**Background**

A contractor that harvests peppers in greenhouses runs its own fleet of mobile platforms and cannot find enough pickers. It needs a six-axis collaborative arm with a depth camera and a grip-and-shear tool, which takes ripe peppers from the plant and lays them in a crate. People work in the same rows. The contractor's fitters repair the arms themselves, with hand tools and from a small store of spares.

**Goals**

- Carry 4 kg at the tool flange, picking tool included.
- With the tool level, bring the flange 800 mm out from the base axis, anywhere from 200 mm below the deck to 550 mm above it.
- Swing at least 180° either way at the base.
- Turn every joint at 180°/s.
- Pick peppers 60 to 100 mm across and up to 350 g, on stalks up to 12 mm thick.
- If the supply fails while the arm stands still, let the tool sink no more than 30 mm.
- Stop on contact with a person.
- Need no more than three kinds of spare joint.

**Constraints**

- 400 arms a year, at a middle price for their kind.
- No more than 30 kg complete, since two people lift it.
- Supply: 48 V DC, 220 W in typical work, 20 A at peak.
- IP54 for the arm: warm, damp air, sap and leaves.
- The base stands at the deck's edge, on four M8 threads in a 180 mm square.
- Tool flange to ISO 9409-1-50-4-M6.
- The camera is given: 61 mm across, 26 mm long, 100 g, with two M3 threads 40 mm apart in its back.
- The platform has a safety scanner and a two-channel safety relay, which the arm may use.
- The maker builds robots and has a machine shop. It neither cuts gears nor winds motors, and this volume does not pay for pressure die-casting tools.

The designer's answer:

**How long, and what the shoulder holds**

I start with the lengths. The shoulder axis comes 185 mm above the deck, and the flange lies 113 mm ahead of the wrist. With the wrist's 109 mm offset turned the helpful way, the hardest corner of the picking zone puts the wrist 687 mm out and 276 mm below the shoulder, a distance of 740 mm. I make the upper arm 429 mm and the forearm 392 mm, 821 mm in all. The elbow is then still bent by about 50° in that corner. Near straight, small moves of the tool would ask for very fast joints.

Stretched out level, the flange is 934 mm from the shoulder. The payload asks 4 × 9.81 × 0.934 = 37 Nm there. With the arm's own weight, and the tool's added once more for safety, I estimate 110 Nm, and that figure sizes the large joints.

The upper arm stands 153 mm beside the base axis, and the elbow brings the forearm back by 148 mm, so the two tubes can fold past each other.

**Two joints instead of six**

Motors in the base with belts to the elbow would take at most 4 kg off the elbow, or 17 Nm off the shoulder. But a fitter would have to tension belts inside sealed links. I put motor, gear, brake, encoders and drive board into each joint, so a failed joint comes out whole.

How many sizes? By estimate the elbow needs 45 Nm and a wrist joint gives 39, so the elbow cannot use the small one. A middle size would be lighter, but it means a third casting die and a third spare. Base, shoulder and elbow share the large joint, and the wrist has three small ones. The price is an elbow that is stronger and heavier than it needs to be.

The large joint has a bought size-25 strain-wave set of the high-torque series, 120:1. Its motor gives 1.67 Nm, so the joint gives 1.67 × 120 × 0.7 = 140 Nm, 1.27 times the load. At 180°/s the motor runs at 30 × 120 = 3,600 rpm. A size-32 set would give more, but its 110 mm ring does not pass the 100 mm seat of the output bearing, and the 120 mm housing would have to grow.

I limit the peak to 180 Nm because of the flexspline's six M6 screws. At 13.6 kN each and a friction of 0.15 they grip 6 × 13.6 × 0.15 × 15 = 184 Nm. The slipping brake can ask 1.9 × 120 = 228 Nm, which three 5 mm spring pins carry even alone: 228 / (3 × 0.015) = 5.1 kN each, against 7.5.

In the wrist, torque does not set the size: the payload asks only 4 × 9.81 × 0.157 = 6 Nm. The hole does. The power plug measures 6.5 × 4.2 mm, 7.7 mm across its corners, and must pass the 8 mm liner. A size-17 set leaves room for that.

**Castings, tubes and seams**

There are 1,200 housings a year of each size, which pays for gravity dies in A356. Foot and elbow bend are needed 400 times each, so they are sand-cast. The bearing, gear and motor seats are all bored from the output face in one clamping, which keeps them in line. The links are 6061 tubes, 88 and 78 mm across, bonded to turned ends.

Every seam is a spigot in a port. Radial screws pull it tight, and three radial spring pins carry the torque: 228 / (3 × 0.049) = 1.6 kN each when the brake slips, against 4.8 for a 4 mm pin. A V-clamp would open faster, but would hold torque by friction alone. Three pins in four quarters also let the seam close in one position only. A rubber band hides screws and pins, and beside it a lipped seal keeps water out.

**When the power goes**

The brake must fit round a hollow shaft and take almost no power. A spring drops a 4 mm pin between the eight teeth of a ratchet, and a small solenoid lifts it. A rigid ratchet would shock the gear, so mine is held between two dry linings under a 150 N spring: 150 × 0.4 × 2 × 0.0154 = 1.85 Nm. I shim it to 1.8 ± 0.1 Nm. At the least that holds 1.7 × 120 = 204 Nm at the shoulder.

The price is free play. The rotor may turn an eighth before a tooth meets the pin, which is 0.375° at a large joint. Stretched out, shoulder, elbow and first wrist joint together let the fruit, 131 mm ahead of the flange, sink 7 + 4 + 2 = 13 mm. The joints are moving by then, so their linings slip before they hold. With no help from friction, the shoulder slips 7 × 110 / (204 − 110) = 8 mm and the elbow 4 × 45 / (204 − 45) = 1 mm, 22 in all. Four teeth would give a pin twice the time to drop between them, but also twice the free play, 26 mm. Even if gear friction took 30% off the load, the shoulder would then slip 14 × 77 / (204 − 77) = 8 mm, 34 in all, and miss the 30 mm allowed.

**Wires through turning joints**

A power pair and a bus cable run through the middle of every joint, inside a nylon liner. Slip rings would allow endless turning, but they wear and the task does not need them. In the foot the harness lies in a loose coil, so that 0.9 m takes the base's 270°, or 300° a metre. The shoulder and the first two wrist joints have 0.5 m for 180°, or 360° a metre, which is all that the cores bear; a life test must show whether their laps have to grow. A standing guide on each drive board and a tie round each motor boss hold the leads, so no twist reaches a plug.

The cables of camera and tool run outside under two straps. They can be changed without opening the arm, but they can catch on plants. That is not solved: the loop beside the elbow needs a cover or a closer path before release.

**Taking the pepper**

Two curved fingers close from the sides, and a lip on each reaches under the fruit. Each finger's servo gives 0.7 Nm lasting, or 0.7 / 0.08 = 8.75 N. At a friction of 0.3 two pads hold 5.2 N, against 3.4 N for a 350 g fruit. At mid-arc the pads close to 51 mm, and fully open the lips stand 119 mm apart.

I estimate 137 N to shear a 14 mm stalk, 39.5 mm from the blade's pivot, so the blade needs 5.4 Nm. The cutter's servo is rated at 1.8 Nm and cannot drive it directly. A crank of 9 mm in the blade's slotted tail gears it down at least 4.6 to 1: 1.8 × 4.6 = 8.3 Nm before friction. Friction leaves 150 N at the stalk but 105 N at the blades' tips, too little for 14 mm and, at 101 N by area, barely enough for 12. A thicker stalk at the tips needs the servo's short peak of 6 Nm, which its limit of 1.6 A allows.

The guard's slot is 20 mm wide, so it also admits a finger. No slot that takes a stalk can avoid that. The cutter therefore has its own 24 V from the platform's safety relay, which gives it only in automatic mode with nobody in reach. At rest the blade closes the slot.

The camera sits in a white acetal cup above the tool. Its holder is 6.5 mm thick round the flange's 7 mm nose, so the tool's adapter still seats on the flange itself.

**Building and opening it**

Each joint is built and its brake's slip torque set on the bench. The arm then goes up from the foot, seam by seam. The harness is threaded plug first and tied at mid-travel, before the caps close. To change a joint, the fitter opens the caps, cuts the harness's ties and unplugs it, peels off band and seal, drives the pins on through, and takes out the radial screws, all with hand tools.

**Against the brief**

- Payload 4 kg: by estimate 140 Nm against 110, but not shown yet. The gear's lasting limit must be confirmed by its supplier, and the motor's by a heat test in the closed joint. At full load and reach the hardest moves are slowed to stay within 180 Nm.
- Picking zone: met. At 800 mm out, the flange goes from 373 mm below the deck to 743 mm above.
- Base swing: the joint turns 270° either way. Whether the outer cables' 0.6 m loop follows through 180° is to be tested.
- Speed: the wrist gives 225°/s. The large joints reach 180°/s with nothing to spare, and only at a full 48 V, so the motor's speed at the lowest voltage must be confirmed.
- Fruit of 60 to 100 mm: met by geometry.
- Stalks of 12 mm: they fit; the cutting force is to be tested.
- Sinking: to be tested. The 22 mm at the fruit leaves 8 mm for the time that the pins take to fall and the slip which that adds.
- Stop on contact: to be tested. I read force from motor current, without torque sensors, so the gear's friction blurs it. Stretched out, the flange can reach 3.14 × 0.934 = 2.9 m/s from the shoulder alone, so the controller also slows the arm when the platform's scanner sees anyone coming near, before they are in reach, to a speed that the contact tests set. Until they have set it, the arm is not released. Picks are slower while someone stands just outside; with someone in reach there are none to lose, since the cutter has no power then.
- Spare joints: met, two kinds.
- Mass: met by estimate, 25.5 kg against 30.
- Supply: one large joint at peak torque and full speed draws 180 × 3.14 / 0.7 = 810 W, or 17 A, before the motor's own losses. Two at once would exceed the 20 A, so the controller limits them together. That and the typical 220 W are to be tested. The cutter's 24 V and the camera's 5 V must come from the platform as well, which the brief does not list.
- IP54: to be tested on the arm. The tool's cover keeps off only drips and leaves. I must ask the buyer whether IP54 holds there too; if so, cover and servos need seals.
- Deck, flange and camera interfaces: met, with four M8 holes in a 180 mm square, four M6 threads on a 50 mm circle and two M3 screws 40 mm apart.
- Price: not costed.

There are no hard stops. Each drive stores its count of turns at power-off, and the brake holds the joint until the next start.

design.py (build123d, millimetres) builds the pieces and their assembly, and ends with product, the parts list, where each made piece names the folder of its shop programs. Its other words: bodies: what moves as one, the first standing still; joins: how the copies of a body hold; joints: a tree, each at 0 in the pose drawn; stops: copies that meet at the end of a range; loops: pins that close a linkage; couples: gears, screws, belts and cables; springs: their two ends; cables: drawn only; order: each copy with the way it comes from, and how far; show: about six seconds of the product at work; stands: false if it is held, hung or bolted down; mounted: what a wall, door or bench holds; yearly: how many are made in a year; spec: the ratings, loads, sizes and flows of such a product; drives: what moves each axis; tools: tool points with their payload. Part 1 of 4:

FILE: design.py
"""Six-axis collaborative arm for picking peppers, with depth camera and grip-and-shear tool."""

import functools
import itertools
import math
from types import SimpleNamespace

from build123d import *


# ---------------------------------------------------------------- links and pose
SHOULDER_HEIGHT = 170  # axis 2 above the foot's face
UPPER_ARM = 429  # axis 2 to axis 3
FOREARM = 392  # axis 3 to axis 4
TOOL_REACH = 113  # axis 5 to the tool flange
FOOT_TURN = -22  # the connector's direction, from +x
LEAN = 8  # upper arm, from upright
RISE = 19  # forearm, above level
WRIST_PITCH = 0  # axis 5, from upright
WRIST_YAW = 19  # tool, from +y toward +x
TOOL_ROLL = -2

# ---------------------------------------------------------------- fits, on the diameter, and screws
# A bearing plate's rim is n5 in H6, and a seam's spigot f7 in H7; these bores are finished with a boring head
PRESS, BEARING_PRESS, PLATE_PRESS, PILOT_PLAY, SPIGOT_PLAY, GLUE_GAP, HEAD_ROOM = 0.04, 0.01, 0.03, 0.04, 0.06, 0.1, 0.5
LEAD_IN, EDGE = 0.5, 0.3
DRILL_POINT = 0.3  # its length, times the drill's diameter
PITCH = {2: 0.4, 2.5: 0.45, 3: 0.5, 4: 0.7, 5: 0.8, 6: 1, 10: 1.5}
FINE_PITCH = 0.75
CLEARANCE = {2: 2.4, 2.5: 2.9, 3: 3.4, 4: 4.5, 5: 5.5, 6: 6.6, 8: 9, 10: 11}
CAP_HEAD = {2: 3.8, 2.5: 4.5, 3: 5.5, 4: 7, 5: 8.5, 6: 10, 10: 16}  # ISO 4762
BUTTON_HEAD = {2.5: (4.7, 1.4), 3: (5.7, 1.65), 4: (7.6, 2.2)}  # ISO 7380
SUNK_HEAD = 2.24  # ISO 10642, times the thread
KEY = {2: 1.5, 2.5: 2, 3: 2.5, 4: 3, 5: 4, 6: 5, 10: 8}

# ---------------------------------------------------------------- joint modules
# A module's z runs along its axis from the output face (0) to the cap; its port points along +x.
# Each size is given as (axes 1 to 3, axes 4 to 6).
MODULE = dict(
    name=("Large", "Small"),
    # the metals of output flange, clamp ring and hub: the wrist's are light, for the shoulder's sake
    carrier=("steel C45", "aluminium 6061-T6"), clamp=("steel C45", "aluminium 7075-T6"), hub_metal=("alloy steel 42CrMo4", "aluminium 7075-T6"),
    # housing
    barrel_d=(120, 84), port_d=(118, 78), port_z=(76, 57), port_x=(75, 50), wall=(4.5, 3.5),
    back_r=(52, 39), crotch_r=(4, 2),
    rim_x=(45, 33), rim_half=(57, 39.5), rim_egg=(0.01, 0.08),  # the cap's rim: its reach toward the port, and its oval
    ring_d=(96, 68), ring_z=(52, 39), boss_d=(82, 60), boss_z=(87, 65),  # gear ring and motor boss
    # Beside a spigot or pilot every dowel is a coiled spring pin, which takes up the error between two drilled holes
    # seams: radial dowels carry the torque, and radial screws draw the port's ring tight on the spigot
    spigot_d=(98, 64), spigot_len=(13, 9), spigot_bore=(82, 50), collar_d=(114, 74.5),
    seam_count=(12, 8), seam_m=(4, 3), seam_screw=(12, 8), seam_z=(7, 4.5), seam_dowel=((4, 16), (3, 12)),
    seat_end_d=(16, 12), band_w=(11.5, 7.8),
    # crossed-roller bearing RB7013 or RA5008 and its clamps
    roller_bore=(70, 50), roller_d=(100, 66), roller_z=(4.5, 3.5), roller_w=(13, 8), race_d=(78, 54), relief_d=(92, 60),
    clamp_d=(115, 80), clamp_pcd=(107, 72), clamp_count=(12, 8),
    flange_pcd=(57, 40), flange_m=(5, 3), flange_screw=(14, 10), flange_dowel=((5, 12), (3, 8)), flange_bore=(42, 28.5), dish_z=(-6, -4.5), hub_bore=(65, 45), hub_z=(20, 13.5),
    # strain-wave set, high-torque size 25 or standard size 17, 34 or 26.5 from the cup's boss to the back of the circular spline
    ratio=(120, 100),
    cup_boss_d=(40, 27.2), cup_boss_z=(8, 4), cup_floor_z=(11, 6.5), cup_boss_w=(6, 4.5), cup_d=(62.4, 42.6), cup_pcd=(30, 20), cup_m=(6, 4), cup_screw=(20, 14),
    gear_d=(85, 60), gear_z=(32, 24), gear_w=(10, 6.5), gear_pcd=(75, 54), gear_m=(4, 3), gear_screw=(20, 16),
    cup_dowel=((5, 16), (3, 12)), gear_dowel=((4, 16), (3, 12)), gear_dowel_z=(36, 26.5),
    pin_floor=(1, 0.8), pin_room=(0.5, 0.3),  # spring pins are hollow, so their holes in hub and nut ring stop short of the gear's grease
    wave_z=(28, 21), wave_w=(5, 4.5), wave_lead_in=(0.8, EDGE), wave_dish_d=(44, 31),
    # bearing plate, ball bearings 6805 or 6803, and the seals on both sides of the wave generator: the inner one runs on the shaft's nose
    plate_w=(4, 3.5), plate_boss_d=(42, 30), seal_d=(32, 23), seal_z=(34.5, 27), seal_w=(4, 3), nose_d=(22, 15), inner_seal_d=(28, 21),
    shaft_d=(25, 17), shaft_bore=(19, 13), ball_d=(37, 26), ball_w=(7, 5), ball_race_d=(28.8, 19.9),
    # frameless motor
    stator_d=(68, 48), stator_bore=(46, 29), stator_z=(49, 40), stack=(28, 14), winding=(4, 3), rotor_bore=(28, 19.5), rotor_len=(28, 15), rotor_collar=(1.5, 2),
    lead_y=(-9, -6),
    # cable tube, brake, encoders and boards
    tube_d=(18, 12), tube_bore=(15, 10), bush_d=(20, 14), catch_r=(31.5, 21),
    # The nested wave springs, in N and N/mm. The bearings' keeps above the wave generator's thrust over 0.3 of tolerance
    bearing_spring=((170, 70), (85, 45)), brake_spring=((150, 70), (65, 40)),
    ring=((20, 34), (15, 29)), head=("iC-MU150", "iC-MU"), head_r=(13.48, 11.24),  # two-track nonius rings of 32 pole pairs, and their read heads
    board_d=(82, 59), board_flat=(33, 20.5), board_hole=(21, 15), spacer_pcd=(74, 52),
    power_d=(3.5, 3), bus_d=(2.4, 2), motor_lead_d=(3.5, 2.8), bend_r=(12, 9), tube_plug_y=(25, 18.5),
    # cap: its screws in the plane of the rim, and the ovals of its side and its top (front x, z, back x, z, half width) above the rim's lowest point
    cap_wall=(2.5, 2), cap_m=(3, 2.5), cap_screw=(8, 8), cap_seat=(2.5, 2), cap_lug=(10, 8), cap_stop=(5.4, 4.9),
    cap_holes=(((-65, 0), (56, 22), (56, -22)), ((-46.5, 0), (42, 14.5), (42, -14.5))),
    cap_rows=(((-58.5, 50, 40, 106, 53), (-48.5, 83, 32, 106.5, 43)), ((-41.5, 42, 27, 78, 35), (-35, 72, 19, 81.5, 29))),  # the sides have draft
    cap_shoulder=((0.18, 0.13), (0.25, 0.22)),
    # ratings at the joint
    rated=(140, 39), peak=(180, 54), speed=(180, 225),
)
RIM_SLOPE = 45
SEAM_GAP, SEAL_W, BAND_T, BAND_GRIP = 2, 2.5, 1.5, 0.25
SEAL_LIP, SLIP_RING_T, SEAM_DOWEL_ANGLES = 0.5, 1.8, (90, 180, 270)
CLAMP_M, CLAMP_SCREW, GEAR_SCREWS, HUB_SCREWS, HUB_DOWELS, GEAR_DOWELS = 3, 10, 12, 6, 3, 2
PILOT_LEN, RUN_GAP, DOWEL_ROOM, LINER_T = 1.5, 0.5, 0.5, 1
CLAMP_GAP = 0.15  # both clamps bear on the roller bearing alone, which may be 0.12 narrow
CORD, CORD_GROOVE_W, CORD_GROOVE_DEPTH = 1, 1.5, 0.8  # O-ring in the hub
WASHER_GAP, WAVES, WAVE_T, WAVE_SINK = 1.5, 4, 0.6, 0.15  # the wave springs' working height and strip
BUSH_LEN, FLAT_DEPTH, LEAD_HOLE = 6, 0.4, 12  # the motor's plug passes the lead hole
LIP_T, LIP_W, PLATE_STEP = 2, 1.25, 0.5  # the housing's lip locates the rear bearing, and the bearing plate has a seat of its own
STATOR_LEDGE, WINDING_ROOM, BALL_WALL = 1.5, 1, 3.5  # the stator stops on a ledge, and the large one's windings lie in recesses round the two bearings
HOLDER_FLOOR, HOLDER_WALL, TUBE_COLLAR = 2, 1.5, 1  # the inner seal's holder lies between nut ring and collar
# The brake's slip clutch, upward from the thrust sleeve's flange: shim, wave spring, keyed pressure ring, lining, ratchet, lining, motor hub
SLEEVE_FLANGE, SHIM_T, PRESSURE_T, LINING_T, CLUTCH_KEY, CLUTCH_KEYS = 0.6, 0.2, 0.8, 0.5, 3, 4
RATCHET_T, RATCHET_TEETH, TOOTH_ROOT, TOOTH_TIP, RATCHET_RIM = 1.5, 8, 6, 4, 3.5
SLEEVE_NECK, NUT_T, NUT_RIM, SPANNER_HOLE = 1, 3.3, 0.7, (1.5, 3)
# The motor's ring faces up to a head under the encoder board, and the output's ring faces down to a head on top of it
RING_T, HEAD_T, HEAD_GAP, HEAD_ANGLES = 1.3, 0.9, 0.4, (0, 90)
MOUTH_Z, OUTPUT_HUB_WALL, SET_SCREW, SET_SCREW_Z, SET_SCREW_ANGLES = 19, 1, (2, 4), 16.3, (100, 220)  # above the motor boss
SPACER_M, SPACER_AF, SPACER_STUD, LOW_SPACER, HIGH_SPACER, TOOL_SPACER, SPACER_ANGLES = 2.5, 4, 4, 10, 8, 5, (70, 140, 290)
ENCODER_BOARD_T, DRIVE_BOARD_T, BOARD_NOTCH = 1.2, 1.6, 13
MOTOR_PLUG, SMALL_PLUG, STACK_PLUG, PLUG_Y = (9, 11, 3.9), (5, 6, 3), (4, 12, HIGH_SPACER), 6  # long, wide, high
POWER_PLUG, BUS_PLUG, POWER_AT, BUS_AT = (9, 6.5, 4.2), (7, 3.6, 3.6), Pos(0, 2), Pos(1, -3.3)  # side by side; each passes the liners on its lead
GUIDE_H, GUIDE_PILOT, GUIDE_ROUND, GUIDE_RIM, GUIDE_SLIT, GUIDE_ARM = 3, 1.2, 3.8, 0.75, 2, (6, 2.5)  # the cable guide on the drive board
TIE_W, TIE_T, TIE_HEAD, BOSS_TIE_Z = 2.5, 1, (4.5, 3), 4.5  # the tie round the motor boss lies so far under its top
GASKET_T, GASKET_GAP, GASKET_W, CAP_INSET, CAP_DRAFT = 1.5, 1, 3.2, 0.4, 1
STOP_H = GASKET_GAP - 0.05  # the collars under the caps' screws, less room for the gate's stub
LUG_DEPTH = 9

# Brake block, the same in all six joints: z from the motor boss, x outward from the catch pin
BLOCK_FOOT_X, BLOCK_HALF, BLOCK_SCREW_AT, BLOCK_DOWEL = (1.8, 7.8), 11, (4.8, 8), (3, 6)
BLOCK_UNDER, BLOCK_DECK, GUIDE_TOP, BLOCK_TOP, TOWER_D = 4.1, 6, 9, 17, 10.6
CATCH_D, CATCH_COLLAR_D, CATCH_COLLAR_T, CATCH_STEM_D, CATCH_STROKE, ROD_D, ROD_SEAT = 4, 5.5, 0.5, 3.2, 2, 1.5, 4
# The 12 V coil is pulled in from the 48 V rail for 50 ms (16 W, 700 ampere-turns, 0.8 N across the open gap), and then held by pulses at 6 V
SOLENOID_D, SOLENOID_LEN, SOLENOID_M, SOLENOID_NOSE = 11, 9.5, 8, 3
CHAMBER_D, SOLENOID_THREAD_LEN = 7.2, 4.5
SPRING_D, SPRING_WIRE, SPRING_COILS, SPRING_FREE = 4, 0.2, 4, 6.5  # 0.15 N with the pin dropped, 0.29 N lifted
SPRING_Z = GUIDE_TOP + CATCH_STROKE + CATCH_COLLAR_T
NOSE_Z = BLOCK_TOP - SOLENOID_NOSE


def module(size):
    """The sizes of one kind of module, with those that follow from them."""
    s = SimpleNamespace(**{name: pair[size] for name, pair in MODULE.items()})
    s.rebate_d = s.port_d - 2 * BAND_T
    s.seam_seat = s.rebate_d - 2 * (s.seam_m + EDGE)
    s.roller_end = s.roller_z + s.roller_w
    s.gear_end = s.gear_z + s.gear_w
    s.ledge_z = s.gear_end + s.plate_w
    s.plate_d = s.gear_d - PLATE_STEP
    s.washer_z = s.seal_z + s.seal_w
    s.front_ball_z = s.washer_z + WASHER_GAP
    s.inner_seal_z = s.wave_z - 1 - s.seal_w
    s.nose_z = s.inner_seal_z + RUN_GAP
    s.stack_end = s.stator_z + s.stack
    s.recess_d = s.stator_d - 2 * STATOR_LEDGE
    s.recess_z = s.stack_end + s.winding + WINDING_ROOM
    s.front_recess_z = s.stator_z - s.winding - WINDING_ROOM
    s.ball_boss_d = s.ball_d + 2 * BALL_WALL
    s.ball_floor_z = s.boss_z - LIP_T
    s.rear_ball_z = s.ball_floor_z - s.ball_w
    s.lip_d = s.ball_d - 2 * LIP_W
    s.shaft_end_d = s.shaft_d - 1
    s.neck_d = s.shaft_d + 2 * SLEEVE_NECK
    s.spring_d = s.lip_d - 2 * RUN_GAP
    s.lining_d = s.rotor_bore + 2 * RATCHET_RIM - 0.5
    s.shim_z = s.ball_floor_z + RUN_GAP + SLEEVE_FLANGE
    s.pressure_z = s.shim_z + SHIM_T + WASHER_GAP
    s.ratchet_z = s.pressure_z + PRESSURE_T + LINING_T
    s.step_z = s.ratchet_z + RATCHET_T + LINING_T
    s.motor_ring_z = s.step_z + NUT_T
    s.shaft_end = s.motor_ring_z - 0.2
    s.cup_boss_end = s.cup_boss_z + s.cup_boss_w
    s.hub_floor_z = s.cup_boss_z + PILOT_LEN
    s.flange_dowel_depth = s.hub_floor_z - s.pin_floor - DRILL_POINT * s.flange_dowel[0]
    s.flange_dowel_z = s.flange_dowel_depth - s.pin_room - s.flange_dowel[1]
    s.cup_dowel_depth = s.cup_screw - s.cup_boss_end - s.pin_floor - DRILL_POINT * s.cup_dowel[0]
    s.cup_dowel_z = s.cup_boss_end + s.cup_dowel_depth - s.pin_room - s.cup_dowel[1]
    s.lead_z = s.stack_end + 1
    s.encoder_z = s.boss_z + LOW_SPACER
    s.output_ring_z = s.encoder_z + ENCODER_BOARD_T + HEAD_T + HEAD_GAP
    s.drive_z = s.encoder_z + ENCODER_BOARD_T + HIGH_SPACER
    s.plug_z = s.drive_z + DRIVE_BOARD_T
    s.lane = s.power_d / 2 + 0.1
    s.tie_y = s.board_hole / 2 + GUIDE_RIM + RUN_GAP + TIE_W / 2
    return s


LARGE, SMALL = module(0), module(1)

# ---------------------------------------------------------------- foot and plate
PLATE_W, PLATE_T, PLATE_CORNER, DECK_PITCH, DECK_M, DECK_SEAT = 210, 15, 6, 180, 8, (15, 9)
FOOT_D, FOOT_RIM, FOOT_NECK_Z, FOOT_WALL, FOOT_DRAFT = 174, 12, 60, 8, 1.5
FOOT_H = SHOULDER_HEIGHT - LARGE.port_z - SEAM_GAP
FOOT_PCD, FOOT_M, FOOT_SCREW, POCKET_W, POCKET_Z, COLUMN_WALL = 148, 10, 30, 21, 16, 5
DOWEL_D, DOWEL_LEN, DOWEL_PCD = 6, 16, 160
DOWEL_SLOT = (6.6, 6.02)  # one dowel places the foot, and the other only clocks it, in a slot that points at the first
INLET_X, INLET_Z, INLET_W, INLET_TOP, INLET_BORE, INLET_PITCH = 88, 33, 46, 50, 20, 30
HOOD = (42, 27, 24)  # the base cable's plug: long, high, wide
LATCH_X, LATCH_Z, LATCH_T, LATCH_PIN = -7, (4.5, 19), 1, 3  # the socket's locking lever: its pivots, and the plug's pegs that it hooks over

# ---------------------------------------------------------------- elbow bend and tubes
ELBOW = SimpleNamespace(**{**vars(LARGE), "port_z": 70, "port_x": 74, "rim_x": 51, "rim_half": 58, "rim_egg": 0.03, "cap_holes": ((-69, 0), (60, 22), (60, -22)),
                           "cap_rows": ((-58, 50, 42, 110.5, 53), (-45, 87, 27, 108, 36)), "cap_shoulder": (0.06, 0.05)})
STRIPE_W, STRIPE_H = 30, 1.2
# wrap: the angle that the outer cables go round the tube under its strap; pins: the flush dowels that clock its two ends
UPPER = SimpleNamespace(d=88, wall=5, flare=25, rim=8, wrap=36, pins=(90, 180, 270), pin=(5, 10))
FORE = SimpleNamespace(d=78, wall=3, flare=28, rim=6, wrap=-60, pins=(0, 90, 270), pin=(5, 8))
SLEEVE_LEN, SLEEVE_WALL, SEAT_CUT, TIP_COLLAR = 30, 4, 1, 3  # the tubes' ends are bored out by SEAT_CUT
POTTING = 0.3  # a tube's dowels are tight in the tube alone: the joint's epoxy fills this much play round them in the sleeve
UPPER_LEN = UPPER_ARM - 2 * LARGE.port_x
FORE_LEN = FOREARM - ELBOW.port_x - SMALL.port_x
COIL_D, COIL_PITCH, COIL_TURNS, COIL_X, COIL_Z = 40, 13, 6, 66, 146
STRAP_W, STRAP_T, UPPER_STRAP_Z, FORE_STRAP_Z, OUTER_CABLE_D = 20, 2, 31, 106, 6
BOW_Y = -240  # the outer cables stand out so far beside the elbow: 0.85 m lie between the straps, and its whole range takes 0.75
COUPLER_D, COUPLER_LEN, COUPLER_AT = 12, 26, 28  # the plug and socket of the camera cable's extension, so far above the bow's corner

# ---------------------------------------------------------------- end module: z from its seam toward the tool
END_D, END_BORE, END_LEN, END_PCD, END_M, END_SCREWS, END_SCREW = 82, 62, 36, 71, 4, 6, 10
END_SEAT, END_THREAD, FITTING_SEAT = 4, 7.5, 13
LIGHT_W, LIGHT_T, LIGHT_HOLE, GUIDE_BORE = 5, 2, 3, 45
FLANGE_Z = TOOL_REACH - SMALL.port_z - SEAM_GAP
NOSE_D, NOSE_LEN, RECESS_D, RECESS_DEPTH, TOOL_PCD, TOOL_M, TOOL_THREAD = 63, 7, 31.5, 6.2, 50, 6, 10  # ISO 9409-1-50-4-M6
FITTING_Z, FITTING_M, BUTTON_ANGLE, SOCKET_ANGLE = 17, 8, 180, 270
TOOL_BOARD_D, TOOL_BOARD_PCD, FITTING_PLUG_R, FLANGE_POCKET = 52, 40, 14, (34, 11)
TOOL_TIE, TIE_SLOTS, TIE_TO_PLUG = Rot(0, 0, -110) * Pos(0, 18), (-5.3, 4.5), 4  # on the tool board: the harness runs along its x, between two slots
FOOT_COIL_R, END_COIL_R, END_COIL_Z = 40, 20.5, 11  # the harness's coils

# ---------------------------------------------------------------- camera and tool: z from the flange's face, x toward the camera
CAMERA_X, CAMERA_D, CAMERA_LEN, CAMERA_PITCH, CAMERA_PLUG_ANGLE, CAMERA_PLUG_LEN = 94, 61, 26, 40, 125, 18
USB_SHELL = (8.25, 2.4, 6.5)  # USB Type-C
CUP_D, CUP_LEN, CUP_FLOOR, NECK_W, PLUG_NOTCH = 68, 24, 4, 34, 13
HOLDER_T = NOSE_LEN - 0.5  # so that the adapter seats on the flange's face
ADAPTER_D, ADAPTER_T, ADAPTER_SEAT, ADAPTER_BORE, HOLDER_PCD = 102, 10, 4, 26, 73
ADAPTER_RECESS, ADAPTER_BOSS = 63, 89
ADAPTER_FLOOR = ADAPTER_T - TOOL_M - HEAD_ROOM  # the screws' heads stay clear of the tool's body
BODY_SCREWS = ((21, 33.5), (21, -33.5), (-12, 33.5), (-12, -33.5))
BODY_FLOOR, BODY_X, BODY_HALF, BODY_CORNER = 6, (-30, 58), 43, 10
BODY_WALL, ROOM_CORNER, GLAND_M, GLAND_PITCH, GLAND_LEN, GLAND_X, GLAND_Z = 5, 8.5, 12, 1.5, 22, 32, (32, 52)
COVER_T, COVER_M, COVER_SCREW, COVER_SCREW_X, HOOD_ROOM = 2.5, 2.5, 8, (-16, 44), 0.7
CLIP_W, CLIP_T, CLIP_TAB, CLIP_X, CLIP_Z, CLIP_M = 9, 1.2, 10, 8, 28, 3
# The fingers' and the cutter's servo: axis is the shaft's height above the foot, feet are the threads in it (across, along the shaft)
GRIP = SimpleNamespace(w=28.5, h=46.5, d=34, axis=35.25, feet=((8, 0), (-8, 0)), horn_d=20.5, horn_t=2.5, horn_pcd=16, horn_m=2)
CUT = SimpleNamespace(w=33.5, h=58.5, d=44, axis=44.75, feet=((10, 14), (-10, 14), (10, -14), (-10, -14)), horn_d=26, horn_t=4.5, horn_pcd=22, horn_m=2.5)
SERVO_FLOOR = ADAPTER_T + BODY_FLOOR
PIVOT_Z, BODY_END = SERVO_FLOOR + GRIP.axis, SERVO_FLOOR + GRIP.h
FINGER_Y, FINGER_R, FINGER_ARC, FINGER_H, FINGER_T, FINGER_ARM_T, FINGER_RIB, PAD_T = 15, 55, 55, 53, 4, 6, 11, 2
FRUIT_D, FRUIT_REACH, FINGER_SHUT, FINGER_OPEN = 85, 80, 12, 34  # the middle of a fruit from the pivots
FINGER_LIP = 14  # it reaches under the fruit at 45 degrees, and carries it
# The shear: x from the servo's shaft toward the fruit. A crank on the horn runs in the moving blade's slotted tail and gears it down 4.6 : 1
# The edges pass the pivot on either side, so that they cross at one point that runs from heel to tip; their ends are measured from the pivot
PIVOT_X, PIVOT_Y, EDGE_OFFSET, BLADE_EDGE = 31, -10.5, 1.5, (20, 57)
BLADE_SHEET, BLADE_T, BLADE_BEVEL, BLADE_HUB_D, MOVING_W, FIXED_W, FIXED_TIP_W, TAIL_W = 2.5, 2.4, 25, 28, 23, 15, 8, 15
BLADE_SCREWS, BLADE_M, BLADE_LUG_D = ((-14, 26), (-30, 0), (-14, -26)), 4, 13
CRANK_R, CRANK_PIN, CRANK_D, CRANK_BORE, CRANK_FLANGE_D, CRANK_Z, CRANK_FLOAT, SLOT_PLAY = 9, (6, 8), 30, 8, 33, -2.6, 0.2, 0.2
PIVOT_D, PIVOT_PLAY, PIVOT_BORE, PIVOT_FLANGE_D, PIVOT_FLANGE_T, PIVOT_PCD = 20, 0.05, 7, 25, 2, 13.5
PIVOT_M, PIVOT_PRELOAD, DRIVING_HOLE, HORN_SET_BACK = 3, 100, 4.6, 3  # the preload in N
# At both ends of its travel the crank stands square to the tail, so a push on the blade cannot turn it
CRANK_REACH = math.hypot(PIVOT_X, PIVOT_Y)
BLADE_OPEN = 2 * math.degrees(math.asin(CRANK_R / CRANK_REACH))
TAIL_ANGLE = math.degrees(math.atan2(-PIVOT_Y, -PIVOT_X)) - BLADE_OPEN / 2
CRANK_SHUT, CRANK_OPEN = TAIL_ANGLE - 90, round(180 + BLADE_OPEN)
# The guard's slot takes a stalk of 14 that leans by 23 degrees, and its funnel gathers those that hang 16 aside. The shut blade closes the slot and hides both edges
GUARD_X, GUARD_Y, LID_X, GUARD_T, GUARD_PLAY, GUARD_SLOT, SLOT_X, FUNNEL_W = (45, 109), (-27, 40), -24, 2.5, 0.5, 20, (68.5, 91), 46
GUARD_SCREWS, GUARD_M, GUARD_BOSS_D = ((6, 27), (53, -19.5), (70, -19.5)), 3, 8


# ================================================================ features
UP, DOWN = (Align.CENTER, Align.CENTER, Align.MIN), (Align.CENTER, Align.CENTER, Align.MAX)
FLIP = Rot(180, 0, 0)


def circle_of(pcd, count, z, first=0, facing=1):
    """Places on a pitch circle, their z pointing out of the face that they lie on."""
    return [Rot(0, 0, first + 360 * k / count) * Pos(pcd / 2, 0, z) * (Location() if facing > 0 else FLIP) for k in range(count)]


def radial(d, z, angles):
    """Places on a cylinder, their z pointing outward."""
    return [Rot(0, 0, angle) * Pos(d / 2, 0, z) * Rot(0, 90, 0) for angle in angles]


def bore(d, depth):
    Cylinder(d / 2, depth, align=DOWN, mode=Mode.SUBTRACT)


def drilled(d, depth):
    """A hole with the drill's point beneath it."""
    bore(d, depth)
    with Locations((0, 0, -depth)):
        Cone(0, d / 2, DRILL_POINT * d, align=DOWN, mode=Mode.SUBTRACT)


def tapped(m, depth):
    """A blind thread, with the core hole running on beneath it."""
    bore(m, depth)
    bore(m - PITCH[m], depth + 2 * PITCH[m])


def counterbore(d, height):
    """Room for a head, above the face that it bears on."""
    Cylinder(d / 2, height, align=UP, mode=Mode.SUBTRACT)


def countersink(m, depth):
    bore(CLEARANCE[m], depth)
    with Locations((0, 0, -SUNK_HEAD * m / 2)):
        Cone(0, SUNK_HEAD * m / 2 + 0.1, SUNK_HEAD * m / 2 + 0.1, align=UP, mode=Mode.SUBTRACT)


def half_section(corners):
    """The face of a round piece from corners (diameter, z); a third figure chamfers that corner, or rounds it if negative."""
    with BuildSketch() as section:
        Polygon(*[(c[0] / 2, c[1]) for c in corners], align=None)
        for d, z, size in (c for c in corners if len(c) > 2):
            corner = section.vertices().sort_by_distance((d / 2, z, 0))[0]
            if size > 0:
                chamfer(corner, size)
            else:
                fillet(corner, -size)
    return Plane.XZ * section.sketch.face()


def turned(corners, mode=Mode.ADD):
    revolve(half_section(corners), Axis.Z, mode=mode)


def ring(bore_d, d, z0, z1):
    with BuildPart() as piece:
        turned([(bore_d, z0), (d, z0), (d, z1), (bore_d, z1)])
    return piece.part


def oval_loft(rows, bends, egg=0):
    """A smooth solid over ovals that stand square to XZ, each a row (front x, z, back x, z, half width); egg makes them fuller at the front.
    The skin passes through the rows, except those listed in bends, which it rounds off as a fillet does a corner."""
    through = [k for k in range(len(rows)) if k not in bends]
    faces, ends = [], ([], [])
    for side in (1, -1):
        net = [[(x0, 0, z0), (x0, 2 * side * half * (1 + egg), z0), (x1, 2 * side * half * (1 - egg), z1), (x1, 0, z1)] for x0, z0, x1, z1, half in rows]
        for a, b in zip(through, through[1:]):
            weights = (1, 1) if b == a + 1 else (1, math.sqrt(0.5), 1)
            faces.append(Face.make_bezier_surface(net[a:b + 1], [[w, w / 3, w / 3, w] for w in weights]))
        for end, points in zip(ends, (net[0], net[-1])):
            end.append(Edge.make_bezier(*points, weights=[1, 1 / 3, 1 / 3, 1]))
    return Solid(Shell(faces + [Face(Wire(end)) for end in ends])).fix()


def rim_low(s):
    return s.port_z + s.port_d / 2 - s.rim_x - s.barrel_d / 2


def rim_plane(s):
    """The slanted face that the cap sits on: x runs up the slope, z out of the housing."""
    middle = (s.rim_x - s.barrel_d / 2) / 2, 0, rim_low(s) + (s.rim_x + s.barrel_d / 2) / 2
    return Plane(middle).rotated((0, -RIM_SLOPE, 0))


def rim_length(s):
    return (s.rim_x + s.barrel_d / 2) / 2 / math.cos(math.radians(RIM_SLOPE))


def port_face(s):
    """The seam at a port's end, z pointing out of it."""
    return Pos(s.port_x, 0, s.port_z) * Rot(0, 90, 0)


def bend_body(s, inset=0):
    """The flowing body of a housing: the barrel, a rounded corner between its back and its crotch, and the port."""
    r, rp = s.barrel_d / 2 - inset, s.port_d / 2 - inset
    top, low, back, crotch = s.port_z + rp, s.port_z - rp, s.back_r - inset, s.crotch_r + inset
    return oval_loft([(-r, 0, r, 0, r), (-r, top - back, r, low - crotch, r), (-r, top, r, low, (r + rp) / 2),
                      (back - r, top, r + crotch, low, rp), (s.port_x, top, s.port_x, low, rp)], bends=[2])


def cap_lugs(s, grow=0):
    """The outline of the three screw lugs in the plane of the rim: each runs out from its screw into the wall."""
    with BuildSketch() as lugs:
        for u, v in s.cap_holes:
            with Locations(Pos(u, v) * Rot(0, 0, math.degrees(math.atan2(v / s.rim_half ** 2, u / rim_length(s) ** 2))) * Pos(1.5 * s.cap_lug, 0)):
                SlotCenterToCenter(3 * s.cap_lug, s.cap_lug + grow)
    return lugs.sketch


def cap_screws(s, z=0):
    return [rim_plane(s).location * Pos(u, v, z) for u, v in s.cap_holes]


def seam_screws(s, d=None):
    """The radial screws of a seam whose port lies below z = 0: their heads' seats, or where they cross the diameter d."""
    return radial(d or s.seam_seat, -s.seam_z, [360 * (k + 0.5) / s.seam_count for k in range(s.seam_count)])


def seam_dowels(s, d=None):
    """The radial dowels between a seam's screws, where they cross the diameter d. Three of the four quarters have one, so a seam closes in one way only."""
    return radial(d or s.rebate_d, -s.seam_z, SEAM_DOWEL_ANGLES)


def cut_port(s, face):
    """A port: the bore for the spigot, the rebate for seal and band, and the screws and dowels that the band hides."""
    with BuildPart() as cutter:
        turned([(0, -s.spigot_len - 1), (s.spigot_d, -s.spigot_len - 1), (s.spigot_d, -LEAD_IN), (s.spigot_d + 2 * LEAD_IN, 0), (0, 0)])
        turned([(s.rebate_d, -s.band_w), (s.rebate_d + 40, -s.band_w), (s.rebate_d + 40, 0), (s.rebate_d, 0)])
    add(face * cutter.part, mode=Mode.SUBTRACT)
    drill_port(s, face)


def head_seat(s):
    """The flat pocket for a seam screw's head; its ends run out with the radius of a keyseat cutter"""
    with BuildPart() as pocket:
        with BuildSketch(Plane.YZ):
            with Locations((0, s.seat_end_d / 2)):
                SlotCenterToCenter(CAP_HEAD[s.seam_m], s.seat_end_d)
        extrude(amount=(CAP_HEAD[s.seam_m] + HEAD_ROOM) / 2, both=True)
    return pocket.part


def drill_port(s, face):
    with Locations(*[face * place for place in seam_screws(s)]):
        add(head_seat(s), mode=Mode.SUBTRACT)
        bore(CLEARANCE[s.seam_m], (s.seam_seat - s.spigot_d) / 2 + 1)
    with Locations(*[face * place for place in seam_dowels(s)]):
        bore(s.seam_dowel[0], (s.rebate_d - s.spigot_d) / 2 + 1)


def spigot(s, z):
    """The corners of a spigot whose shoulder is at z, from its bore round to that shoulder."""
    return [(s.spigot_bore, z - s.spigot_len, LEAD_IN), (s.spigot_d - SPIGOT_PLAY, z - s.spigot_len, LEAD_IN), (s.spigot_d - SPIGOT_PLAY, z)]


def tap_spigot(s, z):
    with Locations(*[Pos(0, 0, z) * place for place in seam_screws(s, s.spigot_d)]):
        bore(s.seam_m, (s.spigot_d - s.spigot_bore) / 2 + 0.5)
    with Locations(*[Pos(0, 0, z) * place for place in seam_dowels(s, s.spigot_d)]):
        bore(s.seam_dowel[0], (s.spigot_d - s.spigot_bore) / 2 + 0.5)


# ================================================================ housings
def motor_boss(s):
    """The gear ring and the motor boss that stand up inside a housing."""
    with BuildPart() as boss:
        turned([(0, s.roller_end), (s.ring_d, s.roller_end), (s.ring_d, s.ring_z), (s.boss_d, s.ring_z, -2), (s.boss_d, s.boss_z), (0, s.boss_z)])
    return boss.part


def room(s, floor):
    """The cored room inside a housing, between its floor and its port's ring, less the lugs for the cap's screws."""
    with BuildPart() as inside:
        add(bend_body(s, s.wall))
        split(bisect_by=Plane.XY.offset(floor), keep=Keep.TOP)
        split(bisect_by=Plane.YZ.offset(s.port_x - s.spigot_len - 1), keep=Keep.BOTTOM)
        extrude(rim_plane(s).offset(-LUG_DEPTH) * cap_lugs(s), LUG_DEPTH + 2, mode=Mode.SUBTRACT)
    return inside.part


def housing_bores(s):
    """The seats (diameter, depth) that are bored from the output face in one clamping; those of circular spline and bearing plate are H6."""
    relief = [(s.relief_d, s.roller_end + 1)] if s.relief_d > s.gear_d else []
    return [(s.clamp_d + 1, s.roller_z), (s.roller_d, s.roller_end), *relief, (s.gear_d, s.gear_end + RUN_GAP), (s.plate_d, s.ledge_z), (s.stator_d, s.stack_end),
            (s.recess_d, s.rear_ball_z), (s.ball_d, s.ball_floor_z), (s.lip_d, s.boss_z)]


def brake_place(s):
    return Rot(0, 0, 180) * Pos(s.catch_r, 0, s.boss_z)


def block_screws(z):
    return [Pos(BLOCK_SCREW_AT[0], side * BLOCK_SCREW_AT[1], z) for side in (1, -1)]


def block_dowel(z):
    return Pos(BLOCK_SCREW_AT[0], 0, z)


def spacer_places(s, z):
    return [Rot(0, 0, angle) * Pos(s.spacer_pcd / 2, 0, z) for angle in SPACER_ANGLES]


def clamp_screws(s, z):
    return circle_of(s.clamp_pcd, s.clamp_count, z, facing=-1)


def gear_screws(s, z):
    return circle_of(s.gear_pcd, GEAR_SCREWS, z, 180 / GEAR_SCREWS, facing=-1)


def gear_dowels(s, z, facing=-1):
    return circle_of(s.gear_pcd, GEAR_DOWELS, z, 90, facing)


def gear_dowel_depth(s):
    return s.gear_dowel_z + s.gear_dowel[1] + DOWEL_ROOM - s.ledge_z


def lead_place(s):
    return Pos(s.boss_d / 2, s.lead_y, s.lead_z) * Rot(0, 90, 0)


def lead_depth(s):
    return (s.boss_d - s.stator_d) / 2 + 5


def thread_depth(m, engaged):
    """How deep a hole is tapped for a screw that goes in so far."""
    return math.ceil(2 * (engaged + 1.5 * PITCH[m])) / 2


def housing_threads(s):
    """Each group of blind threads: places, thread, depth."""
    return {
        "clamp": (clamp_screws(s, s.roller_z), CLAMP_M, thread_depth(CLAMP_M, CLAMP_SCREW - s.roller_z + RUN_GAP)),
        "gear": (gear_screws(s, s.ledge_z), s.gear_m, thread_depth(s.gear_m, s.gear_screw - s.gear_w - s.plate_w)),
        "rear": (spacer_places(s, s.boss_z) + [brake_place(s) * p for p in block_screws(0)], SPACER_M, thread_depth(SPACER_M, SPACER_STUD)),
        "cap": cap_threads(s),
    }


def cap_threads(s):
    return cap_screws(s), s.cap_m, thread_depth(s.cap_m, s.cap_screw - s.cap_seat - GASKET_GAP)


def housing(s):
    with BuildPart() as piece:
        add(bend_body(s))
        add(room(s, s.ring_z), mode=Mode.SUBTRACT)
        split(bisect_by=rim_plane(s), keep=Keep.BOTTOM)
        add(motor_boss(s))
        corners, mouth = [(0, 0)], 0
        for d, depth in housing_bores(s):
            seat = d in (s.roller_d, s.gear_d, s.stator_d, s.ball_d)
            corners += [(d + 2 * EDGE, mouth), (d, mouth + EDGE), (d, depth)] if seat else [(d, mouth), (d, depth)]
            mouth = depth
        turned(corners + [(0, s.boss_z)], Mode.SUBTRACT)
        if s.recess_z > s.rear_ball_z:
            add(ring(s.ball_boss_d, s.recess_d, s.rear_ball_z, s.recess_z), mode=Mode.SUBTRACT)
        cut_port(s, port_face(s))
        for places, m, depth in housing_threads(s).values():
            with Locations(*places):
                tapped(m, depth)
        with Locations(*gear_dowels(s, s.ledge_z)):
            bore(s.gear_dowel[0], gear_dowel_depth(s))
        with Locations(brake_place(s) * block_dowel(0)):
            bore(BLOCK_DOWEL[0], BLOCK_DOWEL[1] / 2 + DOWEL_ROOM)
        with Locations(lead_place(s)):
            drilled(LEAD_HOLE, lead_depth(s))
    return piece.part


def make_large_housing():
    return housing(LARGE)


def make_small_housing():
    return housing(SMALL)


def make_elbow_bend():
    with BuildPart() as piece:
        add(bend_body(ELBOW))
        add(room(ELBOW, ELBOW.spigot_len + 1), mode=Mode.SUBTRACT)
        split(bisect_by=rim_plane(ELBOW), keep=Keep.BOTTOM)
        for face in (FLIP, port_face(ELBOW)):
            cut_port(ELBOW, face)
        places, m, depth = cap_threads(ELBOW)
        with Locations(*places):
            tapped(m, depth)
    return piece.part


# ================================================================ caps: z = 0 is the plane of the rim
def cap_body(s, inset=0):
    """The dome of a cap, or the room in it if inset by the wall: a swelling side, a rounded shoulder and a flat, slanted top."""
    rows = [(-s.barrel_d / 2 + CAP_INSET, CAP_INSET, s.rim_x - CAP_INSET, s.rim_x + s.barrel_d / 2 - CAP_INSET, s.rim_half - CAP_INSET), *s.cap_rows]
    outline = [Vector(r[0], r[1]) for r in rows] + [Vector(r[2], r[3]) for r in rows[::-1]]
    inward = [Vector((b - a).Y, (a - b).X).normalized() for a, b in zip(outline, outline[1:])]
    slope = Vector(1, 1)
    moves = [slope / slope.dot(inward[0]), *((a + b) / (1 + a.dot(b)) for a, b in zip(inward, inward[1:])), slope / slope.dot(inward[-1])]
    points = [p + move * inset + Vector(0, rim_low(s)) for p, move in zip(outline, moves)]
    rim, side, corner = ((points[k].X, points[k].Y, points[-1 - k].X, points[-1 - k].Y, rows[k][4] - inset) for k in range(3))
    centre = ((corner[0] + corner[2]) / 2, (corner[1] + corner[3]) / 2) * 2 + (0,)
    shoulder, top = ([a + (b - a) * share for a, b in zip(corner, toward)] for toward, share in zip((side, centre), s.cap_shoulder))
    return rim_plane(s).location.inverse() * oval_loft([rim, side, shoulder, corner, top], bends=[1, 3], egg=s.rim_egg)


def cap_screw_places(s, z):
    return [Pos(u, v, z) for u, v in s.cap_holes]


def cap_skin(s):
    """A cap's outside, with the elbow cover's raised stripe."""
    with BuildPart() as skin:
        add(cap_body(s))
        if s is ELBOW:
            with BuildPart(mode=Mode.PRIVATE) as stripe:
                add(Pos(0, 0, STRIPE_H) * cap_body(s))
                extrude(stripe.faces().sort_by(Axis.Z)[0], STRIPE_H)
                Box(2 * rim_length(s), STRIPE_W, 2 * s.barrel_d, mode=Mode.INTERSECT)
            add(stripe.part)
    return skin.part


def cap_room(s):
    """The room inside a cap, less the lugs that carry its screws."""
    with BuildPart() as inside:
        add(cap_body(s, s.cap_wall))
        extrude(Plane.XY.offset(-1) * cap_lugs(s, -0.8), s.barrel_d / 2, taper=-CAP_DRAFT, mode=Mode.SUBTRACT)
    return inside.part


def cap_pins(s):
    """The screws' wells and holes in a cap."""
    well = BUTTON_HEAD[s.cap_m][0] + 0.3
    with BuildPart() as pins:
        with Locations(*cap_screw_places(s, s.cap_seat)):
            Cone(well / 2, well / 2 + 30 * math.tan(math.radians(CAP_DRAFT)), 30, align=UP)
            Cylinder(CLEARANCE[s.cap_m] / 2, s.cap_seat + STOP_H, align=DOWN)
    return pins.part


def cap_stops(s):
    """The collars under a cap's screws, which are drawn down onto the housing and so limit the gasket's squeeze."""
    with BuildPart() as stops:
        with Locations(*cap_screw_places(s, 0)):
            Cone(s.cap_stop / 2 - 0.05, s.cap_stop / 2, STOP_H, align=DOWN)
    return stops.part


def cap(s):
    with BuildPart() as piece:
        add(cap_skin(s))
        add(cap_room(s), mode=Mode.SUBTRACT)
        add(cap_stops(s))
        add(cap_pins(s), mode=Mode.SUBTRACT)
    return piece.part


def make_large_cap():
    return cap(LARGE)


def make_small_cap():
    return cap(SMALL)


def make_elbow_cover():
    return cap(ELBOW)


def gasket(s):
    outer, inner = (cap_body(s, inset).faces().sort_by(Axis.Z)[0] for inset in (0.1, GASKET_W))
    with BuildPart() as piece:
        with BuildSketch():
            add(outer)
            add(inner - cap_lugs(s), mode=Mode.SUBTRACT)
            with Locations(*s.cap_holes):
                Circle(s.cap_stop / 2 + 0.05, mode=Mode.SUBTRACT)
        extrude(amount=GASKET_T, dir=(0, 0, 1))
    return piece.part


def make_large_gasket():
    return gasket(LARGE)


def make_small_gasket():
    return gasket(SMALL)


def make_elbow_gasket():
    return gasket(ELBOW)


# ================================================================ seams: z = 0 is the port's end
def band(s):
    """It covers the screws' heads and backs the seal."""
    tight = s.rebate_d - 2 * BAND_GRIP
    with BuildPart() as piece:
        turned([(tight, -s.band_w), (s.port_d, -s.band_w, -EDGE), (s.port_d, -SEAL_W, -EDGE), (tight, -SEAL_W)])
    return piece.part


def make_large_band():
    return band(LARGE)


def make_small_band():
    return band(SMALL)


def seam_seal(s):
    """Its lip presses the slip ring onto the housing's face, or lies on a link's shoulder."""
    tight, lip = s.rebate_d - 2 * BAND_GRIP, s.port_d - 1.6
    with BuildPart() as piece:
        turned([(tight, -SEAL_W), (s.port_d, -SEAL_W), (s.port_d, 0), (lip + 0.4, SEAL_LIP), (lip - 0.4, SEAL_LIP), (s.rebate_d, 0), (tight, 0)])
    return piece.part


def make_large_seam_seal():
    return seam_seal(LARGE)


def make_small_seam_seal():
    return seam_seal(SMALL)


def slip_ring_section(s):
    inner, z = s.collar_d + 0.2, SEAM_GAP - SLIP_RING_T
    return [(inner, z), (s.barrel_d, z), (s.barrel_d, SEAM_GAP), (inner, SEAM_GAP)]


def slip_ring(s):
    with BuildPart() as piece:
        turned(slip_ring_section(s))
    return piece.part


def make_large_slip_ring():
    return slip_ring(LARGE)


def make_small_slip_ring():
    return slip_ring(SMALL)


# ================================================================ a module's output side
def flange_screws(s, z):
    return circle_of(s.flange_pcd, HUB_SCREWS, z, 180 / HUB_SCREWS, facing=-1)


def flange_dowels(s, z, facing=1):
    return circle_of(s.flange_pcd, HUB_DOWELS, z, 0, facing)


def cup_screws(s, z):
    return circle_of(s.cup_pcd, HUB_SCREWS, z, facing=-1)


def cup_dowels(s, z, facing=1):
    """They pass from the hub through the flexspline's boss into the nut ring."""
    return circle_of(s.cup_pcd, HUB_DOWELS, z, 180 / HUB_SCREWS, facing)


def output_flange_section(s):
    return [(s.flange_bore, s.dish_z, LEAD_IN), (s.spigot_bore, s.dish_z, -LEAD_IN), *spigot(s, -SEAM_GAP), (s.collar_d, -SEAM_GAP, EDGE), (s.collar_d, 0, EDGE),
            (s.race_d, 0), (s.race_d, s.roller_z), (s.roller_bore, s.roller_z, EDGE), (s.roller_bore, -CLAMP_GAP), (s.flange_bore, -CLAMP_GAP, EDGE)]


def output_flange(s):
    with BuildPart() as piece:
        turned(output_flange_section(s))
        tap_spigot(s, -SEAM_GAP)
        with Locations(*flange_screws(s, s.dish_z)):
            bore(CLEARANCE[s.flange_m], -s.dish_z)
        with Locations(*flange_dowels(s, 0)):
            bore(s.flange_dowel[0], -s.dish_z)
    return piece.part


def make_large_output_flange():
    return output_flange(LARGE)


def make_small_output_flange():
    return output_flange(SMALL)


def cord_z(s):
    return s.roller_z + 2

def hub_section(s):
    """A cup, so that the flexspline reaches through the roller bearing; its face is z = 0."""
    nose, seat, groove = s.roller_bore - PILOT_PLAY, s.roller_bore + BEARING_PRESS, s.roller_bore - 2 * CORD_GROOVE_DEPTH
    a, b, pilot = cord_z(s) - CORD_GROOVE_W / 2, cord_z(s) + CORD_GROOVE_W / 2, s.cup_boss_d + PILOT_PLAY
    return [(s.tube_d, 0, EDGE), (nose, 0, LEAD_IN), (nose, s.roller_z - LEAD_IN), (seat, s.roller_z), (seat, a), (groove, a), (groove, b), (seat, b), (seat, s.roller_end),
            (s.race_d, s.roller_end), (s.race_d, s.hub_z, EDGE), (s.hub_bore, s.hub_z, EDGE), (s.hub_bore, s.hub_floor_z, -LEAD_IN), (pilot, s.hub_floor_z, EDGE),
            (pilot, s.cup_boss_z), (s.tube_d, s.cup_boss_z, EDGE)]


def hub(s):
    with BuildPart() as piece:
        turned(hub_section(s))
        with Locations(*flange_screws(s, 0)):
            bore(s.flange_m, s.hub_floor_z + LEAD_IN)
        with Locations(*flange_dowels(s, 0, -1)):
            drilled(s.flange_dowel[0], s.flange_dowel_depth)
        with Locations(*cup_dowels(s, s.cup_boss_z)):
            bore(s.cup_dowel[0], s.cup_boss_z)
        with Locations(*cup_screws(s, 0)):
            bore(CLEARANCE[s.cup_m], s.cup_boss_z)
    return piece.part


def make_large_hub():
    return hub(LARGE)


def make_small_hub():
    return hub(SMALL)


def nut_ring_section(s):
    return [(s.tube_d, s.cup_boss_end, EDGE), (s.cup_boss_d, s.cup_boss_end, EDGE), (s.cup_boss_d, s.cup_screw, EDGE), (s.tube_d, s.cup_screw, EDGE)]


def nut_ring(s):
    """It lies in the flexspline's cup, takes the screws that come through the hub, and carries the cable tube."""
    with BuildPart() as piece:
        turned(nut_ring_section(s))
        with Locations(*cup_screws(s, s.cup_boss_end)):
            bore(s.cup_m, s.cup_screw - s.cup_boss_end)
        with Locations(*cup_dowels(s, s.cup_boss_end, -1)):
            drilled(s.cup_dowel[0], s.cup_dowel_depth)
    return piece.part


def make_large_nut_ring():
    return nut_ring(LARGE)


def make_small_nut_ring():
    return nut_ring(SMALL)


def clamp_ring_section(s):
    inner, land, relief = s.roller_d - 5, s.roller_d - 0.4, s.roller_z - CLAMP_GAP
    return [(inner, RUN_GAP, EDGE), (s.clamp_d + 0.8, RUN_GAP), (s.clamp_d + 0.8, relief, LEAD_IN), (land, relief), (land, s.roller_z), (inner, s.roller_z, EDGE)]


def clamp_ring(s):
    with BuildPart() as piece:
        turned(clamp_ring_section(s))
        with Locations(*clamp_screws(s, RUN_GAP)):
            countersink(CLAMP_M, s.roller_z)
    return piece.part


def make_large_clamp_ring():
    return clamp_ring(LARGE)


def make_small_clamp_ring():
    return clamp_ring(SMALL)


def cable_tube_section(s):
    end, seat, run, collar_z = s.boss_z + MOUTH_Z - 1, s.tube_d - PILOT_PLAY, s.tube_d - GLUE_GAP, s.cup_screw + HOLDER_FLOOR
    return [(s.tube_bore, 0, EDGE), (seat, 0, EDGE), (seat, collar_z), (s.tube_d + 1, collar_z), (s.tube_d + 1, collar_z + TUBE_COLLAR),
            (run, collar_z + TUBE_COLLAR), (run, end, EDGE), (s.tube_bore, end, EDGE)]


def cable_tube(s):
    with BuildPart() as piece:
        turned(cable_tube_section(s))
    return piece.part


def make_large_cable_tube():
    return cable_tube(LARGE)


def make_small_cable_tube():
    return cable_tube(SMALL)


def seal_holder_section(s):
    """It turns with the cable tube, and its seal keeps the gear's grease out of the hollow shaft. Its underside clears the tips of the flexspline's screws."""
    z, outer, land, top, room = s.cup_screw, s.inner_seal_d + 2 * HOLDER_WALL, s.cup_pcd - s.cup_m - 1, s.inner_seal_z + s.seal_w, s.inner_seal_d - 2
    return [(s.tube_d, z, EDGE), (land, z), (land, z + RUN_GAP), (outer, z + RUN_GAP, EDGE), (outer, top, EDGE), (s.inner_seal_d, top, EDGE), (s.inner_seal_d, s.inner_seal_z),
            (room, s.inner_seal_z), (room, z + HOLDER_FLOOR), (s.tube_d, z + HOLDER_FLOOR)]


def seal_holder(s):
    with BuildPart() as piece:
        turned(seal_holder_section(s))
    return piece.part


def make_large_seal_holder():
    return seal_holder(LARGE)


def make_small_seal_holder():
    return seal_holder(SMALL)


# ================================================================ a module's motor side
def bearing_plate_section(s):
    """Its rim is pressed in, without play, for the wave generator sits rigidly on the shaft. The front bearing floats in it, on its spring."""
    rim, front, rear = s.plate_d + PLATE_PRESS, s.seal_z - 0.8, s.front_ball_z + s.ball_w
    return [(s.shaft_d + 2, front), (s.plate_boss_d, front, EDGE), (s.plate_boss_d, s.gear_end), (rim, s.gear_end, EDGE), (rim, s.ledge_z, LEAD_IN),
            (s.plate_boss_d, s.ledge_z), (s.plate_boss_d, rear, EDGE), (s.ball_d, rear, EDGE), (s.ball_d, s.washer_z), (s.seal_d, s.washer_z, EDGE),
            (s.seal_d, s.seal_z), (s.shaft_d + 2, s.seal_z)]


def bearing_plate(s):
    with BuildPart() as piece:
        turned(bearing_plate_section(s))
        if s.front_recess_z < s.ledge_z:
            add(ring(s.ball_boss_d, s.recess_d, s.front_recess_z, s.ledge_z), mode=Mode.SUBTRACT)
        with Locations(*gear_screws(s, s.gear_end), *gear_dowels(s, s.gear_end)):
            bore(CLEARANCE[s.gear_m], s.plate_w)
    return piece.part


def make_large_bearing_plate():
    return bearing_plate(LARGE)


def make_small_bearing_plate():
    return bearing_plate(SMALL)


def motor_shaft_section(s):
    """Its nose is ground for the inner seal, and its rear end has a fine thread for the motor hub."""
    end, journal, seat, collar = s.shaft_end_d + PRESS, s.shaft_d + BEARING_PRESS, s.rotor_bore - GLUE_GAP, s.rotor_bore + 2.5
    wave_end, ball_end, bush_z = s.wave_z + s.wave_w, s.front_ball_z + s.ball_w, s.shaft_end - BUSH_LEN
    return [(s.shaft_bore, s.nose_z), (s.nose_d, s.nose_z, LEAD_IN), (s.nose_d, s.wave_z), (end, s.wave_z, s.wave_lead_in), (end, wave_end),
            (journal, wave_end, 0.2), (journal, ball_end), (seat, ball_end), (seat, s.stator_z - s.rotor_collar),
            (collar, s.stator_z - s.rotor_collar), (collar, s.stator_z), (seat, s.stator_z), (seat, s.rear_ball_z, EDGE), (journal, s.rear_ball_z), (journal, s.boss_z),
            (s.shaft_d, s.pressure_z), (s.shaft_d, s.shaft_end, LEAD_IN), (s.bush_d, s.shaft_end, EDGE), (s.bush_d, bush_z), (s.shaft_bore, bush_z)]


def motor_shaft(s):
    with BuildPart() as piece:
        turned(motor_shaft_section(s))
        with Locations((s.shaft_end_d / 2 - FLAT_DEPTH, 0, s.wave_z)):  # the flat that drives the wave generator
            Box(2, s.shaft_d, s.wave_w, align=(Align.MIN, Align.CENTER, Align.MIN), mode=Mode.SUBTRACT)
    return piece.part


def make_large_motor_shaft():
    return motor_shaft(LARGE)


def make_small_motor_shaft():
    return motor_shaft(SMALL)


def thrust_sleeve_section(s):
    """Its flange lies inside the housing's lip and carries the brake's spring; the ratchet turns on its neck."""
    z0, z1, inner = s.ball_floor_z, s.ball_floor_z + RUN_GAP, s.shaft_d + 0.1
    return [(inner, z0, EDGE), (s.rotor_bore, z0), (s.rotor_bore, z1), (s.spring_d, z1), (s.spring_d, s.shim_z), (s.neck_d, s.shim_z), (s.neck_d, s.step_z, 0.2), (inner, s.step_z)]


def thrust_sleeve(s):
    with BuildPart() as piece:
        turned(thrust_sleeve_section(s))
        with Locations(*circle_of(s.neck_d, CLUTCH_KEYS, s.pressure_z - RUN_GAP)):  # the slots that drive the pressure ring
            Box(4 * SLEEVE_NECK, CLUTCH_KEY, s.step_z - s.shim_z, align=UP, mode=Mode.SUBTRACT)
    return piece.part


def make_large_thrust_sleeve():
    return thrust_sleeve(LARGE)


def make_small_thrust_sleeve():
    return thrust_sleeve(SMALL)


def pressure_ring(s):
    """Its tongues key it to the thrust sleeve, so the clutch slips on its linings alone."""
    with BuildPart() as piece:
        with BuildSketch():
            Circle(s.lining_d / 2)
            Circle(s.neck_d / 2 + 0.1, mode=Mode.SUBTRACT)
            with PolarLocations(s.shaft_d / 2 + 0.1, CLUTCH_KEYS):
                Rectangle(2 * SLEEVE_NECK, CLUTCH_KEY - 0.2, align=(Align.MIN, Align.CENTER))
        extrude(amount=PRESSURE_T)
    return piece.part


def make_large_pressure_ring():
    return pressure_ring(LARGE)


def make_small_pressure_ring():
    return pressure_ring(SMALL)


def ratchet(s):
    """The brake's star: without power the catch pin drops between its teeth. Two dry linings hold it on the shaft, so it slips if it is caught at speed."""
    tip, root = s.catch_r + 1, s.rotor_bore / 2 + RATCHET_RIM
    with BuildPart() as piece:
        with BuildSketch() as star:
            with PolarLocations(0, RATCHET_TEETH, 180 / RATCHET_TEETH):
                Polygon((root - 2, -TOOTH_ROOT / 2), (tip, -TOOTH_TIP / 2), (tip, TOOTH_TIP / 2), (root - 2, TOOTH_ROOT / 2), align=None)
            Circle(tip, mode=Mode.INTERSECT)
            Circle(root)
            fillet([v for v in star.vertices() if abs(v.Y) > 1 and math.hypot(v.X, v.Y) < root + 0.1], 3)
            Circle(s.neck_d / 2 + 0.1, mode=Mode.SUBTRACT)
        extrude(amount=RATCHET_T)
    return piece.part


def make_large_ratchet():
    return ratchet(LARGE)


def make_small_ratchet():
    return ratchet(SMALL)


def motor_hub_d(s):
    return s.ring[1] + 2 * NUT_RIM


def motor_hub_section(s):
    """A nut that is tightened on the thrust sleeve: it backs the brake's upper lining, and its rim centres the motor's encoder ring."""
    outer, recess, rim = motor_hub_d(s), s.ring[1] + GLUE_GAP, s.motor_ring_z + RING_T - EDGE
    return [(s.shaft_d, s.step_z), (outer, s.step_z, EDGE), (outer, rim), (recess, rim), (recess, s.motor_ring_z), (s.shaft_d, s.motor_ring_z)]


def spanner_holes(s):
    return radial(motor_hub_d(s), s.step_z + NUT_T / 2, (0, 180))


def motor_hub(s):
    with BuildPart() as piece:
        turned(motor_hub_section(s))
        with Locations(*spanner_holes(s)):
            bore(*SPANNER_HOLE)
    return piece.part


def make_large_motor_hub():
    return motor_hub(LARGE)


def make_small_motor_hub():
    return motor_hub(SMALL)


def output_hub_section(s):
    """It carries the output's encoder ring. With its set screws undone it comes off, and the joint opens."""
    (inner, outer), boss, neck = s.ring, s.tube_d + 2 * SET_SCREW[1], s.tube_d + 2 * OUTPUT_HUB_WALL
    pilot, low, seat, top = inner - GLUE_GAP, s.output_ring_z + EDGE, s.output_ring_z + RING_T, s.boss_z + MOUTH_Z
    return [(s.tube_d, low, EDGE), (pilot, low), (pilot, seat), (outer, seat), (outer, seat + OUTPUT_HUB_WALL), (boss, seat + OUTPUT_HUB_WALL), (boss, top - 1),
            (neck, top - 1), (neck, top, EDGE), (s.tube_bore, top, LEAD_IN), (s.tube_bore, top - 1), (s.tube_d, top - 1)]


def set_screws(s, play=0):
    return radial(s.tube_d + 2 * SET_SCREW[1] - play, s.boss_z + SET_SCREW_Z, SET_SCREW_ANGLES)


def output_hub(s):
    with BuildPart() as piece:
        turned(output_hub_section(s))
        with Locations(*set_screws(s)):
            bore(SET_SCREW[0], SET_SCREW[1] + 1)
    return piece.part


def make_large_output_hub():
    return output_hub(LARGE)


def make_small_output_hub():
    return output_hub(SMALL)


def block_outline():
    with BuildSketch() as outline:
        with Locations((sum(BLOCK_FOOT_X) / 2, 0)):
            SlotOverall(2 * BLOCK_HALF, BLOCK_FOOT_X[1] - BLOCK_FOOT_X[0], rotation=90)
        Circle(TOWER_D / 2)
        fillet([v for v in outline.vertices() if abs(v.X - BLOCK_FOOT_X[0]) < 0.01 and abs(v.Y) < TOWER_D / 2], 2.5)
    return outline.sketch


def make_brake_block():
    with BuildPart() as piece:
        extrude(block_outline(), BLOCK_DECK)
        Cylinder(TOWER_D / 2, BLOCK_TOP, align=UP)
        with Locations((BLOCK_FOOT_X[0], 0, 0)):  # the ratchet runs under here
            Box(TOWER_D, 2 * BLOCK_HALF, BLOCK_UNDER, align=(Align.MAX, Align.CENTER, Align.MIN), mode=Mode.SUBTRACT)
        with Locations((0, 0, BLOCK_TOP)):
            bore(SOLENOID_M, SOLENOID_THREAD_LEN)
            bore(CHAMBER_D, BLOCK_TOP - GUIDE_TOP)
            bore(CATCH_D, BLOCK_TOP)
        with Locations(*block_screws(BLOCK_DECK)):
            bore(CLEARANCE[SPACER_M], BLOCK_DECK)
        with Locations(block_dowel(0) * FLIP):
            bore(BLOCK_DOWEL[0], BLOCK_DOWEL[1] / 2 + DOWEL_ROOM)
    return piece.part
